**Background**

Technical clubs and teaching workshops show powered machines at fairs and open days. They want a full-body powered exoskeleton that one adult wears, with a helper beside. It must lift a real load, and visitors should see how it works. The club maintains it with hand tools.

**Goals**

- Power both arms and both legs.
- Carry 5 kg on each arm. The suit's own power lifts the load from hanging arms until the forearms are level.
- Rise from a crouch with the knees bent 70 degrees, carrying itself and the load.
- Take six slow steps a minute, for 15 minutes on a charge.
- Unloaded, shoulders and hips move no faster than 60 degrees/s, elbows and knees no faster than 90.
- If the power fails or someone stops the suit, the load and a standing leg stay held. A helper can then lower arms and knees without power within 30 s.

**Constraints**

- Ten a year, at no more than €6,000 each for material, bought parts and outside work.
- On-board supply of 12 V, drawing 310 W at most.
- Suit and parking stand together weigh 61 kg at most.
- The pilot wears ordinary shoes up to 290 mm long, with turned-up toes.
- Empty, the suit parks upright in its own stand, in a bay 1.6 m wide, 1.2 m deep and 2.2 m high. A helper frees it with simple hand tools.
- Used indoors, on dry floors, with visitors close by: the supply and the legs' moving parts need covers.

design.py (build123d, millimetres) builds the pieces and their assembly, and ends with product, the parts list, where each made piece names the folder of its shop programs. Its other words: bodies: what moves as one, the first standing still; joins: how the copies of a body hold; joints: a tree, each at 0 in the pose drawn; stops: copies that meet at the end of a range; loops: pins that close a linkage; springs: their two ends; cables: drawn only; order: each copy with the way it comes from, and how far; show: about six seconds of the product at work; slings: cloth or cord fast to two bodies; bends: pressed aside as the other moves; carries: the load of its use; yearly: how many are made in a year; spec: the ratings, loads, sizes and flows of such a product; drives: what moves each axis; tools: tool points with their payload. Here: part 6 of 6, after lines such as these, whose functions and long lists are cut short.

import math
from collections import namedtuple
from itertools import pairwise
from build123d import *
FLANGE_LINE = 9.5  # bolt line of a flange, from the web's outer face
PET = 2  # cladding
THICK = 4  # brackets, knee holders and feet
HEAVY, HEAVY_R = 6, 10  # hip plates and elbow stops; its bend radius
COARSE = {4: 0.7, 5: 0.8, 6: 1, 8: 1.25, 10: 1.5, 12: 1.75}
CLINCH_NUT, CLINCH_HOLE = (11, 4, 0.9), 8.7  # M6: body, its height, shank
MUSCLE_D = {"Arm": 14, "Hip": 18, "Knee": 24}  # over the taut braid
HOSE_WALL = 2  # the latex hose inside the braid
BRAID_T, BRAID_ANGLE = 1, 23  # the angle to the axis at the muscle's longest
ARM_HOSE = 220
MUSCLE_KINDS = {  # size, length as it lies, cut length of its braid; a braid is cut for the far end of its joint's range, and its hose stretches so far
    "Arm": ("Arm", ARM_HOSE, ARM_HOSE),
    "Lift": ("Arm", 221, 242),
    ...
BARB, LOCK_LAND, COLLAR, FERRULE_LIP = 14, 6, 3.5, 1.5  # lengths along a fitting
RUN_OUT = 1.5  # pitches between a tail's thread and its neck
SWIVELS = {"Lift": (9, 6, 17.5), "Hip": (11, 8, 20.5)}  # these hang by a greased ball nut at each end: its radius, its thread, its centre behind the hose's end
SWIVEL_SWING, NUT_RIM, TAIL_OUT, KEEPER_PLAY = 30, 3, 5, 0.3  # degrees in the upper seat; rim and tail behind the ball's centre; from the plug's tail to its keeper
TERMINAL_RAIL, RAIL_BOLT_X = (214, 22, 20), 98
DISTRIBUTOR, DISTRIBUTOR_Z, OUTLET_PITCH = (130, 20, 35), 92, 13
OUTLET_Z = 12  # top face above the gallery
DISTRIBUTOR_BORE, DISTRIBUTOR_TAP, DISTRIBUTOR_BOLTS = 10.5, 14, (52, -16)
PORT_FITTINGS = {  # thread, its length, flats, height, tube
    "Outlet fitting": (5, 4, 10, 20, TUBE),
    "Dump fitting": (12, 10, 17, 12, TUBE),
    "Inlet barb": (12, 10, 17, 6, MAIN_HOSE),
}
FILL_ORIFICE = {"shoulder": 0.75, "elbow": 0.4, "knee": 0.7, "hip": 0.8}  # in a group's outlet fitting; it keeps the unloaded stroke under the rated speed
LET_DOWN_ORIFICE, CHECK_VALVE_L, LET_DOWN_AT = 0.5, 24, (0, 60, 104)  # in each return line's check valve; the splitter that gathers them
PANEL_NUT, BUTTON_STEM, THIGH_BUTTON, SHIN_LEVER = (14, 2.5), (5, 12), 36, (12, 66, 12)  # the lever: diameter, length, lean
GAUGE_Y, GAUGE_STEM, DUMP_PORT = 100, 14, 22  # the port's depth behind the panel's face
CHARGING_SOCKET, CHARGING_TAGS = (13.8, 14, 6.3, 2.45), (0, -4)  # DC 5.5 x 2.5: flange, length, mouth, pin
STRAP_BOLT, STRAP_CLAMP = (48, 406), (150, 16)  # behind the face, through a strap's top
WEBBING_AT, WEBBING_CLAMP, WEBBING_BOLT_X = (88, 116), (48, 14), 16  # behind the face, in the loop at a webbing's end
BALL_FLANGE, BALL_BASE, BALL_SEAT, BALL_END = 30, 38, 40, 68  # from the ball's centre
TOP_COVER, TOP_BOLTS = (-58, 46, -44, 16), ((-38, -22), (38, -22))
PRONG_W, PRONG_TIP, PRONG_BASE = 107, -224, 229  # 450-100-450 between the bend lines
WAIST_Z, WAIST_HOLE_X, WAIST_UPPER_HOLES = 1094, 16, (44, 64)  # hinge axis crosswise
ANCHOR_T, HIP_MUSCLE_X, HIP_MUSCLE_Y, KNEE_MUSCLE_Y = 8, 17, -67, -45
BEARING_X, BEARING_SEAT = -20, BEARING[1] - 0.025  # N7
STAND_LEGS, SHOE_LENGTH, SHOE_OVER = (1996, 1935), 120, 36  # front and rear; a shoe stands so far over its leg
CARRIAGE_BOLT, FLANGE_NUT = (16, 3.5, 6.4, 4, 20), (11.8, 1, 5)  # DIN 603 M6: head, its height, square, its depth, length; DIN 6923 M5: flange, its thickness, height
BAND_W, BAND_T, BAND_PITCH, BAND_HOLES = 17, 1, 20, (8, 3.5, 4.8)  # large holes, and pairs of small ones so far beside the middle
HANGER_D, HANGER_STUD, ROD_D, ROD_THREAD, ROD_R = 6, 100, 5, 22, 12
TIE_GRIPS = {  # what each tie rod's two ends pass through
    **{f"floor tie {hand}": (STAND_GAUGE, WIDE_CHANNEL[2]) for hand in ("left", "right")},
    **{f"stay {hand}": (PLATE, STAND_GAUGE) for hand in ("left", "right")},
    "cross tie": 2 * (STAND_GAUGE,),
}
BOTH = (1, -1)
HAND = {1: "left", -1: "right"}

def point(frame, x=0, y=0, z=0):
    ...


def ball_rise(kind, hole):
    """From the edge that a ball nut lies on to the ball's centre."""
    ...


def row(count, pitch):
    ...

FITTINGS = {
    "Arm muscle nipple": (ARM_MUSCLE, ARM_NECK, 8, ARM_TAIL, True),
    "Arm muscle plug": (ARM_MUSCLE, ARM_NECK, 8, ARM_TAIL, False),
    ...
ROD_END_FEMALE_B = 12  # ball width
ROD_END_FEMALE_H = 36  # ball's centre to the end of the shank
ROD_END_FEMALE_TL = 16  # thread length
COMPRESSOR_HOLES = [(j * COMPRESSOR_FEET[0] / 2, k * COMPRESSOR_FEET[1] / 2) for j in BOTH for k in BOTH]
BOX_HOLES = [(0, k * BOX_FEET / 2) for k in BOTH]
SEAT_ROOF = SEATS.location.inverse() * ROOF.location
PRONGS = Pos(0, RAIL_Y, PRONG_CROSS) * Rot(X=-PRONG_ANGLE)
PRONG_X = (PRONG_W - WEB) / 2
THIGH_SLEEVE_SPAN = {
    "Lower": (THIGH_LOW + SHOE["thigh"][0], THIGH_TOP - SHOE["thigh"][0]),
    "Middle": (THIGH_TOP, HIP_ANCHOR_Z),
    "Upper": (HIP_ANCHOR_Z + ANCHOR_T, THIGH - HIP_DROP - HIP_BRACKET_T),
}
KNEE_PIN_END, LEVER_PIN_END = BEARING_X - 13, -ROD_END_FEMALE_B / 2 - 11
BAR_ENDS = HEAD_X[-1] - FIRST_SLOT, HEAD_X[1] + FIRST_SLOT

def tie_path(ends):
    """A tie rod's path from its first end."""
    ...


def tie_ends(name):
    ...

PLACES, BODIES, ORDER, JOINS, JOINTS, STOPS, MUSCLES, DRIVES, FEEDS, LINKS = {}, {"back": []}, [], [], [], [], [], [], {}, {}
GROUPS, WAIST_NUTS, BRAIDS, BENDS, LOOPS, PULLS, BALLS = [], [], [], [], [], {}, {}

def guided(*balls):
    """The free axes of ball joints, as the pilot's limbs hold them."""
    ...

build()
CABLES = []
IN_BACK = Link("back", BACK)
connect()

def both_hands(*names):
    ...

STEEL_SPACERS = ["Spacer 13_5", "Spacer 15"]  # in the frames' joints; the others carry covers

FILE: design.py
MADE = {  # S355 sheet is the cold-forming grade S355MC of EN 10149-2, for bends of one thickness
    ("structural steel S355", "black paint"): ["Stand shoe", "Stand cross tie", "Stay lug",
        "Back frame", "Yoke", "Back hoop", "Battery plate", "Tray rib", "Tray gusset", "Cross rib", "Strap clamp", "Webbing clamp",
        "Pelvis middle", "Pelvis nut plate", "Waist stop", "Hip carrier", "Taper boss", "Carrier sleeve",
        "Pelvis wing", "Pelvis sleeve", "Battery strap", "Inner shoulder sleeve",
        "Outer shoulder sleeve", "Shoulder web", "Shoulder bracket", "Thigh lower horseshoe", "Thigh upper horseshoe", "Knee bearing ring", "Knee pin",
        "Knee lever pin", "Knee stop pin", "Shin upper horseshoe", "Shin lower horseshoe", "Ankle bar", "Sole plate", "Heel plate", "Ankle stop pin", "Hip anchor",
        "Knee anchor", "Hip bracket", *(f"{which} thigh sleeve" for which in THIGH_SLEEVE_SPAN), "Upper arm bar", "Upper arm patch", "Elbow stop", "Upper arm brace", "Elbow cross bar",
        "Forearm anchor", "Forearm rails", "Prong frame", "Forearm tie", "Forearm strut", *STEEL_SPACERS,
        *both_hands("Stand floor tie", "Stand head", "Stand stay", "Tie bracket", "Hip plate", "Knee upper holder", "Knee inner holder", "Knee lower holder", "Heel gusset", "Elbow anchor", "Cuff", "Arm bracket")],
    ("aluminium 5052-H32", "black paint"): ["Compressor plate", "Valve plate", "Hip keeper"],
    ("aluminium 5052-H32", "#4a4644 paint"): ["Shoulder cover", "Arm bracket cover"],
    ("aluminium 6061-T6", "black paint"): ["Keeper bar", *(name for name in PLACES if name.startswith("Spacer") and name not in STEEL_SPACERS)],
    ("structural steel S355", "#4a4644 paint"): both_hands("Bracket stay"),
    ("mild steel S235", "zinc steel"): ["Elbow cover", "Muscle guide", "Forearm cover"],
    ("aluminium 6061-T6", "aluminium"): ["Distributor", *(name for name in PLACES if name.startswith("Cover spacer"))],
    ("PET", "#17181b plastic"): ["Belt cladding", "Harness face", "Battery hatch", "Lid", "Floor panel", "Rear door", "Thigh shell", "Outer thigh cover", "Inner thigh cover",
        "Shin cover", *both_hands("Side panel", "Calf panel", "Upper arm cladding")],
    ("fabric", "#141414 fabric"): ["Back pad", *both_hands("Adjusting webbing")],
    ("fabric", "#262422 fabric"): ["Pad binding", "Corner buckle loop", "Strap buckle loop", "Rear open foot strap", "Front open foot strap", "Lower tied foot strap",
        "Upper tied foot strap", *both_hands("Shoulder strap", "Strap webbing")],
    ("acrylic", "#34302f plastic"): ["Forearm panel"],
    ("brass C360", "brass"): ["Ankle bush"],
    ("free-cutting steel 11SMnPb30", "blackened steel"): [f"{kind} ball nut" for kind in SWIVELS],
    ("rubber", "black rubber"): ["Battery pad", "Tread", "Sole rim", "Ankle friction washer"],
    ("aluminium 5052-H32", "black anodised aluminium"): [f"{size} muscle ferrule" for size in MUSCLE_D],
    ("aluminium 6061-T6", "black anodised aluminium"): [*FITTINGS],
}


def thread(d, start, end, male=False, pitch=None):
    return {"male": male, "d": d, "pitch": pitch or COARSE[d], "from": start, "to": end}


def end_threads(path, d, length):
    return [thread(d, end, end + (inner - end).normalized() * length, True) for end, inner in (path[:2], path[:-3:-1])]


def unit(name, material, finish, grams, *threads):
    return {"bought": name, "material": material, "finish": finish, "grams": grams, **({"threads": threads} if threads else {})}


def port_unit(kind, name, grams, pitch=None):
    d, length = PORT_FITTINGS[kind][:2]
    return unit(name, "brass", "brass", grams, thread(d, [0, 0, 0], [0, 0, -length], True, pitch))


STANDARDS = {"Bolt": "ISO4017", "Nut": "ISO4032", "Thin nut": "ISO4035", "Lock nut": "ISO10511", "Wing nut": "DIN315", "Pan screw": "ISO7045", "Countersunk screw": "ISO10642", "Stud": "ROD"}
BALL_JOINT = "car suspension ball joint, 25 mm ball, 1:8 taper stud M12 x 1.5, two-hole flange, with boot"
JOYSTICK = "joystick with red thumb button, five changeover contacts and a dead-man trigger with two more, 12 V 3 A, sprung to the middle"
STOP_BUTTON = "emergency stop button 22 mm, 40 mm head, twist release, 2 NC"
LEG_SWITCHES = [f"two-step momentary switch M12 with {cap}, two changeover contacts, 12 V 3 A" for cap in ("36 mm flat cap", "red side lever")]
MAIN_SWITCH_NAME, DUMP_VALVE_NAME = "toggle switch M12, off-on-(start), 12 V 30 A", "toggle air valve 2/2, M12 panel bush, push-in 6 mm, 10 bar"
CHARGING_NAME = "DC panel socket 5.5 x 2.5, M12 bush with nut, 5 A"
VALVE_NAME = "gas solenoid valve 2/2, direct-acting, {} at rest, 2 mm seat, push-in 6 mm, 12 V 5 W, 8 bar, with coil diode"
BUSH_PITCH = 0.75
ROD_END_NAME = "female rod end M8, right-hand, bore 8, 10 kN"
BOUGHT = {  # bolts and studs are class 8.8; plain and thin nuts on metal go on with thread lock
    **{name: {"bought": f"{STANDARDS[kind]} {size}", "finish": "blackened steel"} for name in PLACES for kind, _, size in [name.split(",")[0].rpartition(" ")] if kind in STANDARDS},
    "Cladding screw": {"bought": "TAPPING 4.2x9.5", "finish": "blackened steel"},
    "Ball stud nut": {"bought": "ISO10511 M12x1.5", "finish": "blackened steel"},
    "Gauge nut": {"bought": "ISO4035 M12x1.5", "finish": "blackened steel"},
    "Switch nut": unit("panel nut M12 x 0.75, 14 mm across flats", "brass", "nickel", 1.2, thread(12, [0, 0, 0], [0, 0, PANEL_NUT[1]], pitch=BUSH_PITCH)),
    "Clinch nut M6": unit("self-clinching nut M6 for steel sheet from 1 mm", "steel", "zinc steel", 2.3, thread(6, [0, 0, -CLINCH_NUT[2]], [0, 0, CLINCH_NUT[1]])),
    **{f"Stand {which} leg": unit(f"perforated mounting channel 25 x 15 x 2, black, {length} mm long", "steel", "black paint", round(0.7 * length)) for which, length in zip(("front", "rear"), STAND_LEGS)},
    "Stand top bar": unit(f"perforated mounting channel 30 x 30 x 2, black, {BAR_ENDS[1] - BAR_ENDS[0]} mm long", "steel", "black paint", 975),
    "Hanger band": unit(f"perforated mounting band {BAND_W} x {BAND_T}, black, 780 mm off the roll", "steel", "black paint", 84),
    "Hanger stud": {"bought": f"ROD M{HANGER_D}x{HANGER_STUD}", "finish": "blackened steel"},  # class 10.9: the band's side pull bends it with 560 N/mm2
    "Carriage bolt M6x20": unit("carriage bolt DIN 603 M6 x 20", "steel", "blackened steel", 7, thread(6, [0, 0, -CARRIAGE_BOLT[3]], [0, 0, -CARRIAGE_BOLT[4]], True)),
    "Flange nut M5": unit("flange nut DIN 6923 M5", "steel", "blackened steel", 1.8, thread(5, [0, 0, 0], [0, 0, FLANGE_NUT[2]])),
    "Large washer M6": unit("large washer ISO 7093 M6", "steel", "blackened steel", 2.8),
    "Knee circlip": {**unit("bore circlip DIN 472 32 x 1.2", "spring steel", "blackened steel", 2.3), "flexible": True},
    "Ladder buckle": unit("ladder lock buckle for 20 mm webbing", "acetal (POM)", "black plastic", 4),
    **{name: {**unit(f"braided polyester sleeving, {MUSCLE_D[size]} mm, opening to {2 * MUSCLE_D[size]} mm, cut {cut} mm long when taut", "fabric", "#2b2b2c fabric", round(MUSCLE_D[size] * cut / 800)),
              "flexible": True} for kind, (size, _, cut) in MUSCLE_KINDS.items() for name in PLACES if name.startswith(f"{kind} muscle braid")},
    **{name: {**unit(f"latex hose {MUSCLE_D[size] - 2 * BRAID_T} x {HOSE_WALL}, sold by the metre", "rubber NR", "#2b2b2c rubber", round((MUSCLE_D[size] - 4) * length / 180)),
              "flexible": True} for kind, (size, length, _) in MUSCLE_KINDS.items() for name in PLACES if name.startswith(f"{kind} muscle hose")},
    **{name: {**unit(f"latex hose {MUSCLE_D[size] - 2 * BRAID_T} x {HOSE_WALL} in braided polyester sleeving, {MUSCLE_D[size]} mm, cut {cut} mm long when taut; both sold by the metre",
                     "rubber NR", "#2b2b2c fabric", round(MUSCLE_D[size] * cut / 800) + round((MUSCLE_D[size] - 4) * length / 180)),
              "flexible": True} for kind, (size, length, cut) in MUSCLE_KINDS.items() for name in PLACES if name.startswith(f"{kind} muscle sleeve")},
    "Tube clip": unit("one-ear clip for 4 mm tube", "stainless steel 304", "stainless steel", 0.4),
    "Hose clip": unit("one-ear clip for 12 mm hose", "stainless steel 304", "stainless steel", 1.8),
    "Ball joint housing": unit(BALL_JOINT, "steel", "black paint", 270),
    "Ball joint stud": unit(BALL_JOINT, "steel", "blackened steel", 125, thread(12, [0, 0, BALL_SEAT], [0, 0, BALL_END], True, 1.5)),
    "Ball joint boot": unit(BALL_JOINT, "rubber", "black rubber", 8),
    **{f"Elbow hinge {leaf} leaf": unit("heavy steel hinge 40 x 62 x 3, 5 mm pin", "steel", "black paint", 38) for leaf in ("upper", "lower")},
    **{f"Waist hinge {leaf} leaf": unit("heavy steel strap hinge 60 x 150 x 5, 10 mm pin", "steel", "black paint", 215) for leaf in ("upper", "lower")},
    **{f"Knee bearing {ring} ring": {"bought": "BEARING 6201"} for ring in ("outer", "inner")},
    "Rod end body": unit(ROD_END_NAME, "zinc steel", "zinc steel", 32.7, thread(8, [0, 0, -ROD_END_FEMALE_H], [0, 0, ROD_END_FEMALE_TL - ROD_END_FEMALE_H])),
    "Rod end ball": unit(ROD_END_NAME, "bearing steel", "chrome", 10.3),
    "Joystick base": unit(JOYSTICK, "ABS", "black plastic", 70),
    "Joystick lever": unit(JOYSTICK, "ABS", "black plastic", 25),
    "Joystick button": unit(JOYSTICK, "ABS", "#d8452f plastic", 2),
    "Battery": unit("sealed lead-acid battery 12 V 7 Ah", "ABS", "dark grey plastic", 2100),
    "Battery fuse": unit("clip-on fuse holder for a 6.3 mm blade, with 20 A fuse", "PA6", "red plastic", 9),
    **{f"Tube splitter {n} way": unit(f"push-in splitter, one 6 mm tube to {n} of 4 mm, 10 bar", "PA6", "black plastic", 3 + 2 * n) for n in (2, 4, 6)},
    "Air receiver": unit("air receiver 3 litres, 16 bar, with check valve, 6 bar relief valve, drain, two 8 mm hose tails and two 4 mm push-in ports", "steel", "red paint", 1900,
                         thread(12, [0, 0, -13], [0, 0, 0], True)),
    "Compressor": unit("twin-cylinder tyre compressor 12 V 240 W with thermal cut-out, 60 l/min free and 30 at 5 bar, 10 bar", "aluminium", "aluminium", 2300, *(thread(6, [*p, 0], [*p, 13]) for p in COMPRESSOR_HOLES)),
    "Pressure switch": unit("refrigeration pressure switch 2 to 5 bar, 25 A, push-in 4 mm", "steel", "light grey paint", 330, *(thread(6, [*p, 0], [*p, 13]) for p in BOX_HOLES)),
    "Fuse and relay box": unit("fuse and relay box 12 V: 25 A, 10 A and 5 A fuses, self-holding 40 A relay, brass inserts", "PA6", "black plastic", 160, *(thread(6, [*p, 0], [*p, 13]) for p in BOX_HOLES)),
    **{name: unit(VALVE_NAME.format(rest), "brass", "brass", 95, thread(5, [0, -11, 0], [0, -3, 0])) for name, rest in (("Solenoid valve", "closed"), ("Open vent valve", "open"))},
    "Tube tee": unit("push-in tee with two 6 mm stems, for 6 mm tube, 10 bar", "PA6", "blue plastic", 6),
    **{f"{limb} tee": unit("push-in double tee with two 6 mm stems, for 6 mm and 4 mm tube, 10 bar", "PA6", "blue plastic", 8) for limb in ("Knee", "Arm")},
    "Exhaust throttle": unit("exhaust throttle with silencer, 6 mm stem", "PA6", "black plastic", 3),
    "Check valve": unit(f"push-in check valve with a {LET_DOWN_ORIFICE} mm orifice, open from its 4 mm stem to its 4 mm tube at 0.1 bar, 10 bar", "PA6", "black plastic", 4),
    **{f"Outlet fitting, {group}": port_unit("Outlet fitting", f"push-in check valve M5 with a {d} mm orifice, open from its thread to its 6 mm tube, 10 bar", 9) for group, d in FILL_ORIFICE.items()},
    "Dump fitting": port_unit("Dump fitting", "push-in fitting M12x1.5 for 6 mm tube, 10 bar", 20, 1.5),
    "Inlet barb": port_unit("Inlet barb", "short brass hose tail M12x1.5 for 8 mm hose", 20, 1.5),
    "Fan": unit("axial fan 80 x 80 x 25, 12 V 3 W, 70 m3/h, with two-pole plug", "PBT-GF30", "black plastic", 80),
    "Pressure gauge": unit("panel pressure gauge 58 mm, 0 to 10 bar, back entry M12 x 1.5, push-in 4 mm", "steel", "chrome", 90, thread(12, [0, 0, -GAUGE_STEM], [0, 0, 0], True, 1.5)),
    "Main switch": unit(MAIN_SWITCH_NAME, "PA6", "black plastic", 30, thread(12, [0, 0, -PET], [0, 0, 9], True, BUSH_PITCH)),
    "Main switch lever": unit(MAIN_SWITCH_NAME, "PA6", "black plastic", 4),
    "Dump valve": unit(DUMP_VALVE_NAME, "brass", "nickel", 60, thread(12, [0, 0, -PET], [0, 0, 9], True, BUSH_PITCH)),
    "Dump valve lever": unit(DUMP_VALVE_NAME, "PA6", "black plastic", 4),
    **{name: unit(words, "PA6", "black plastic", 22, thread(12, [0, 0, -PET], [0, 0, 5], True, BUSH_PITCH)) for name, words in zip(("Leg button", "Shin button"), LEG_SWITCHES)},
    **{f"{limb} button cap": unit(LEG_SWITCHES[0], "PA6", "black plastic", 5) for limb in ("Thigh", "Calf")},
    "Shin button lever": unit(LEG_SWITCHES[1], "PA6", "#8c2018 plastic", 6),
    "Charging socket": unit(CHARGING_NAME, "PA6", "black plastic", 4, thread(12, [0, 0, -CHARGING_SOCKET[1]], [0, 0, 0], True, 1)),
    "Charging socket nut": unit(CHARGING_NAME, "brass", "nickel", 1.2, thread(12, [0, 0, 0], [0, 0, PANEL_NUT[1]], pitch=1)),
    "Emergency stop button body": unit(STOP_BUTTON, "PA6", "black plastic", 14, thread(22, [0, 0, -13], [0, 0, -0.5], True, 1.5)),
    "Emergency stop button head": unit(STOP_BUTTON, "PA6", "red plastic", 14),
    "Emergency stop button nut": unit(STOP_BUTTON, "PA6", "grey plastic", 4, thread(22, [0, 0, -8], [0, 0, -2], pitch=1.5)),
    "Emergency stop button contacts": unit(STOP_BUTTON, "PA6", "grey plastic", 28),
    "Terminal rail": unit("two-level plug-in terminal rail, 2 x 18 poles, 12 V 10 A, brass inserts", "PA6", "green plastic", 70, *(thread(6, [k * RAIL_BOLT_X, 0, 0], [k * RAIL_BOLT_X, 0, -13]) for k in BOTH)),
    "Grommet": {**unit("rubber grommet for a 30 mm hole, 30 x 24, 2 mm panel", "rubber", "black rubber", 4.2), "flexible": True},
}
THREADS = {
    "Distributor": [*(thread(5, [x, 0, OUTLET_Z], [x, 0, DISTRIBUTOR_BORE / 2]) for x in row(8, OUTLET_PITCH)),
                    *(thread(12, [k * DISTRIBUTOR[0] / 2, 0, 0], [k * (DISTRIBUTOR[0] / 2 - DISTRIBUTOR_TAP), 0, 0], pitch=1.5) for k in BOTH)],
    **{name: [thread(6, [k * x, 0, 0], [k * x, 0, HEAVY]) for k in BOTH] for name, x in (("Strap clamp", STRAP_BOLT[0]), ("Webbing clamp", WEBBING_BOLT_X))},
    "Pelvis nut plate": [thread(6, [0, k * WAIST_HOLE_X, 0], [0, k * WAIST_HOLE_X, HEAVY]) for k in BOTH],
    "Knee pin": [thread(10, [0, 0, KNEE_PIN_END], [0, 0, BEARING_X], True)],
    "Knee lever pin": [thread(8, [0, 0, LEVER_PIN_END], [0, 0, 1 - ROD_END_FEMALE_B / 2], True)],
    "Shoulder bracket": [thread(6, *(point(SEAT_ROOF, *p, z) for z in (0, -THICK))) for p in TOP_BOLTS],
    "Hip anchor": [thread(6, [0, HIP_MUSCLE_Y, 0], [0, HIP_MUSCLE_Y, ANCHOR_T])],
    **{f"{kind} ball nut": [thread(d, [0, 0, -NUT_RIM], [0, 0, ball_rise(kind, d + 2)])] for kind, (_, d, _) in SWIVELS.items()},
    **{name: [thread(d, [0, 0, -COLLAR - neck[2] - tail], [0, 0, -COLLAR - neck[2] - RUN_OUT * COARSE[d]], True)] for name, (_, neck, d, tail, _) in FITTINGS.items()},
    **{f"Stand {name}": end_threads(tie_path(tie_ends(name)), ROD_D, ROD_THREAD) for name in TIE_GRIPS},
}
PIECES = {name: {"folder": name.lower().replace(" ", "_"), "material": material, "finish": finish, **({"threads": THREADS[name]} if name in THREADS else {})}
          for (material, finish), names in MADE.items() for name in names} | BOUGHT
for size in MUSCLE_D:
    PIECES[f"{size} muscle ferrule"]["set"] = True


def arms(lift=0, bent=0, apart=0, stick=0):
    return {f"{hand} {joint}": angle for side, hand in HAND.items() for joint, angle in (("shoulder.turn", -lift), ("shoulder.lean", -side * apart), ("elbow", -bent), ("joystick", stick))}


def leg(hand, swing=0, bent=0, toes=0):
    rod_ends = {f"{hand} {which} rod end": -bent for which in ("outer", "inner")}
    return {f"{hand} hip.turn": -swing, f"{hand} knee": bent, f"{hand} ankle": -toes, **rod_ends}


def posture(seconds, both_arms=(), left=(), right=(), waist=0):
    return {"move": {**guided(*BALLS), "waist": waist, **arms(*both_arms), **leg("left", *left), **leg("right", *right)}, "seconds": seconds}


CARRYING = (32, 46, 15)
product = {
    "name": "Full-body pneumatic powered exoskeleton",
    "yearly": 10,
    "pieces": PIECES,
    "bodies": BODIES,
    "joins": JOINS,
    "joints": JOINTS,  # tilt and lean of the ball joints have no drive or holder: between their stops the pilot's limb guides them
    "stops": STOPS,
    "loops": LOOPS,  # the lower ball nuts of the hips' and shoulders' muscles
    "springs": MUSCLES,  # these are the air muscles' latex hoses, at hips and shoulders with their braids
    "slings": BRAIDS,  # the braids of elbows and knees, crimped to nipple and plug: slack when vented, a tether when taut, and it shortens as its hose swells
    "bends": BENDS,  # a leg that is turned far in presses its outer hip muscle aside
    # At 5 bar an elbow bends 75 degrees with the payload and 90 without, an upper arm rises 43 and 63 from plumb, and a hip swings the straight leg 40; the pilot does the rest.
    # The two knees raise suit and payload from their full bend. The frames bear the muscles' full pull on a blocked joint.
    "drives": DRIVES,  # by: one muscle of the group, its nipple and its plug, or at a knee the ball of its rod end
    "tools": [{"on": f"Prong frame-{n}", "at": LINKS["forearm", side].on(PRONGS).at(PRONG_X, -FLANGE_LINE, PRONG_TIP / 2), "payload_kg": 5} for n, side in enumerate(BOTH, 1)],

    # Supply: one 12 V rail, 21 A with the compressor running and 24 A at most, from two 7 Ah batteries in parallel, each with a 20 A fuse, through the 30 A main switch to the fuse and relay box.
    #   The switch's sprung start position pulls the relay in by the start lead. It holds itself through one loop of closed contacts: box, stop button (for a helper),
    #   terminal rail, the red thumb buttons of both joysticks, terminal rail, box. Any of them, a blown fuse or a flat battery cuts compressor and valves until the
    #   suit is started anew: arms and knees then keep their air and hold load and suit, and a lifted leg sinks through its hip's throttled vent, which is open at rest.
    #   Compressor, 20 A: relay, 25 A fuse, pressure switch; 2 x 4 mm2. Fan, 0.25 A: relay, 10 A fuse, two-core lead. Charging socket: 5 A fuse, ahead of the relay, with the main switch on.
    #   Sixteen valve coils, 0.4 A each and eight at most at once: two-core leads to the terminal rail, which the 10 A fuse feeds.
    #   Each joystick (fill and vent of shoulder and elbow, stop, trigger) has two five-core leads to that rail, and each leg button one of four cores. Untouched, no valve has current.
    #   Trigger released, that side's leg stands: its hip is vented, and its knee holds, or fills while the calf presses its switch home, as when the pilot rises or the suit sags.
    #   Trigger held, it swings: the knee vents while the calf is off its switch and cannot fill; the hip fills as the thigh leaves its button, holds at a touch and vents when pressed.
    #   Both held, the suit crouches: the knees vent as the shins lead, and neither hip fills, for each hip's fill coil is fed through the other trigger's rest contact.
    # Air, cut in at 4.5 bar and out at 5: compressor, receiver, distributor, and for each group a check valve with an orifice, a fill valve, and a tee to its splitter and its vent valve.
    #   So a filled group keeps its pressure whatever the supply does; a shut vent valve lifts at 8 bar. Orifices and exhaust throttles set the joints' speeds.
    #   A step takes 3.2 normal litres, so the compressor keeps up 9 steps a minute, for some 20 minutes on a charge. The fan holds the box within 20 K of the room.
    #   Two hand valves work with no current: the rear one dumps distributor and receiver, and the front one lets arms and knees down in some 20 s through their return lines.
    "cables": CABLES,
    "order": ORDER,
    "show": [
        posture(1, (14, 48, 12, 15)),
        posture(1, (*CARRYING, 15)),
        *(posture(0.6, CARRYING, left=step) for step in ((22, 10, 10), (42, 55, 5), (22, 10, 10))),
        *(posture(0.6, CARRYING, right=step) for step in ((20, 8, 10), (38, 50, 5), (20, 8, 10))),
        posture(0.6, CARRYING, waist=-10),
        posture(0.7, (20, 30, 12, -15)),
        posture(0.7),
    ],
    "carries": [{"on": [f"Prong frame-{n}"], "newtons": 50} for n in (1, 2)],  # lifted with the suit worn; the stand only holds it empty
    "spec": {
        "grams": 61000,
        "volts": 12,
        "watts": 310,
        "flows": [{"of": "air", "bar": 5, "bore": 2.5, "in": FEEDS["left elbow"][0].at(0, 0, -2), "out": FEEDS["left elbow"][0].at(0, 0, -ARM_HOSE)}],
    },
}
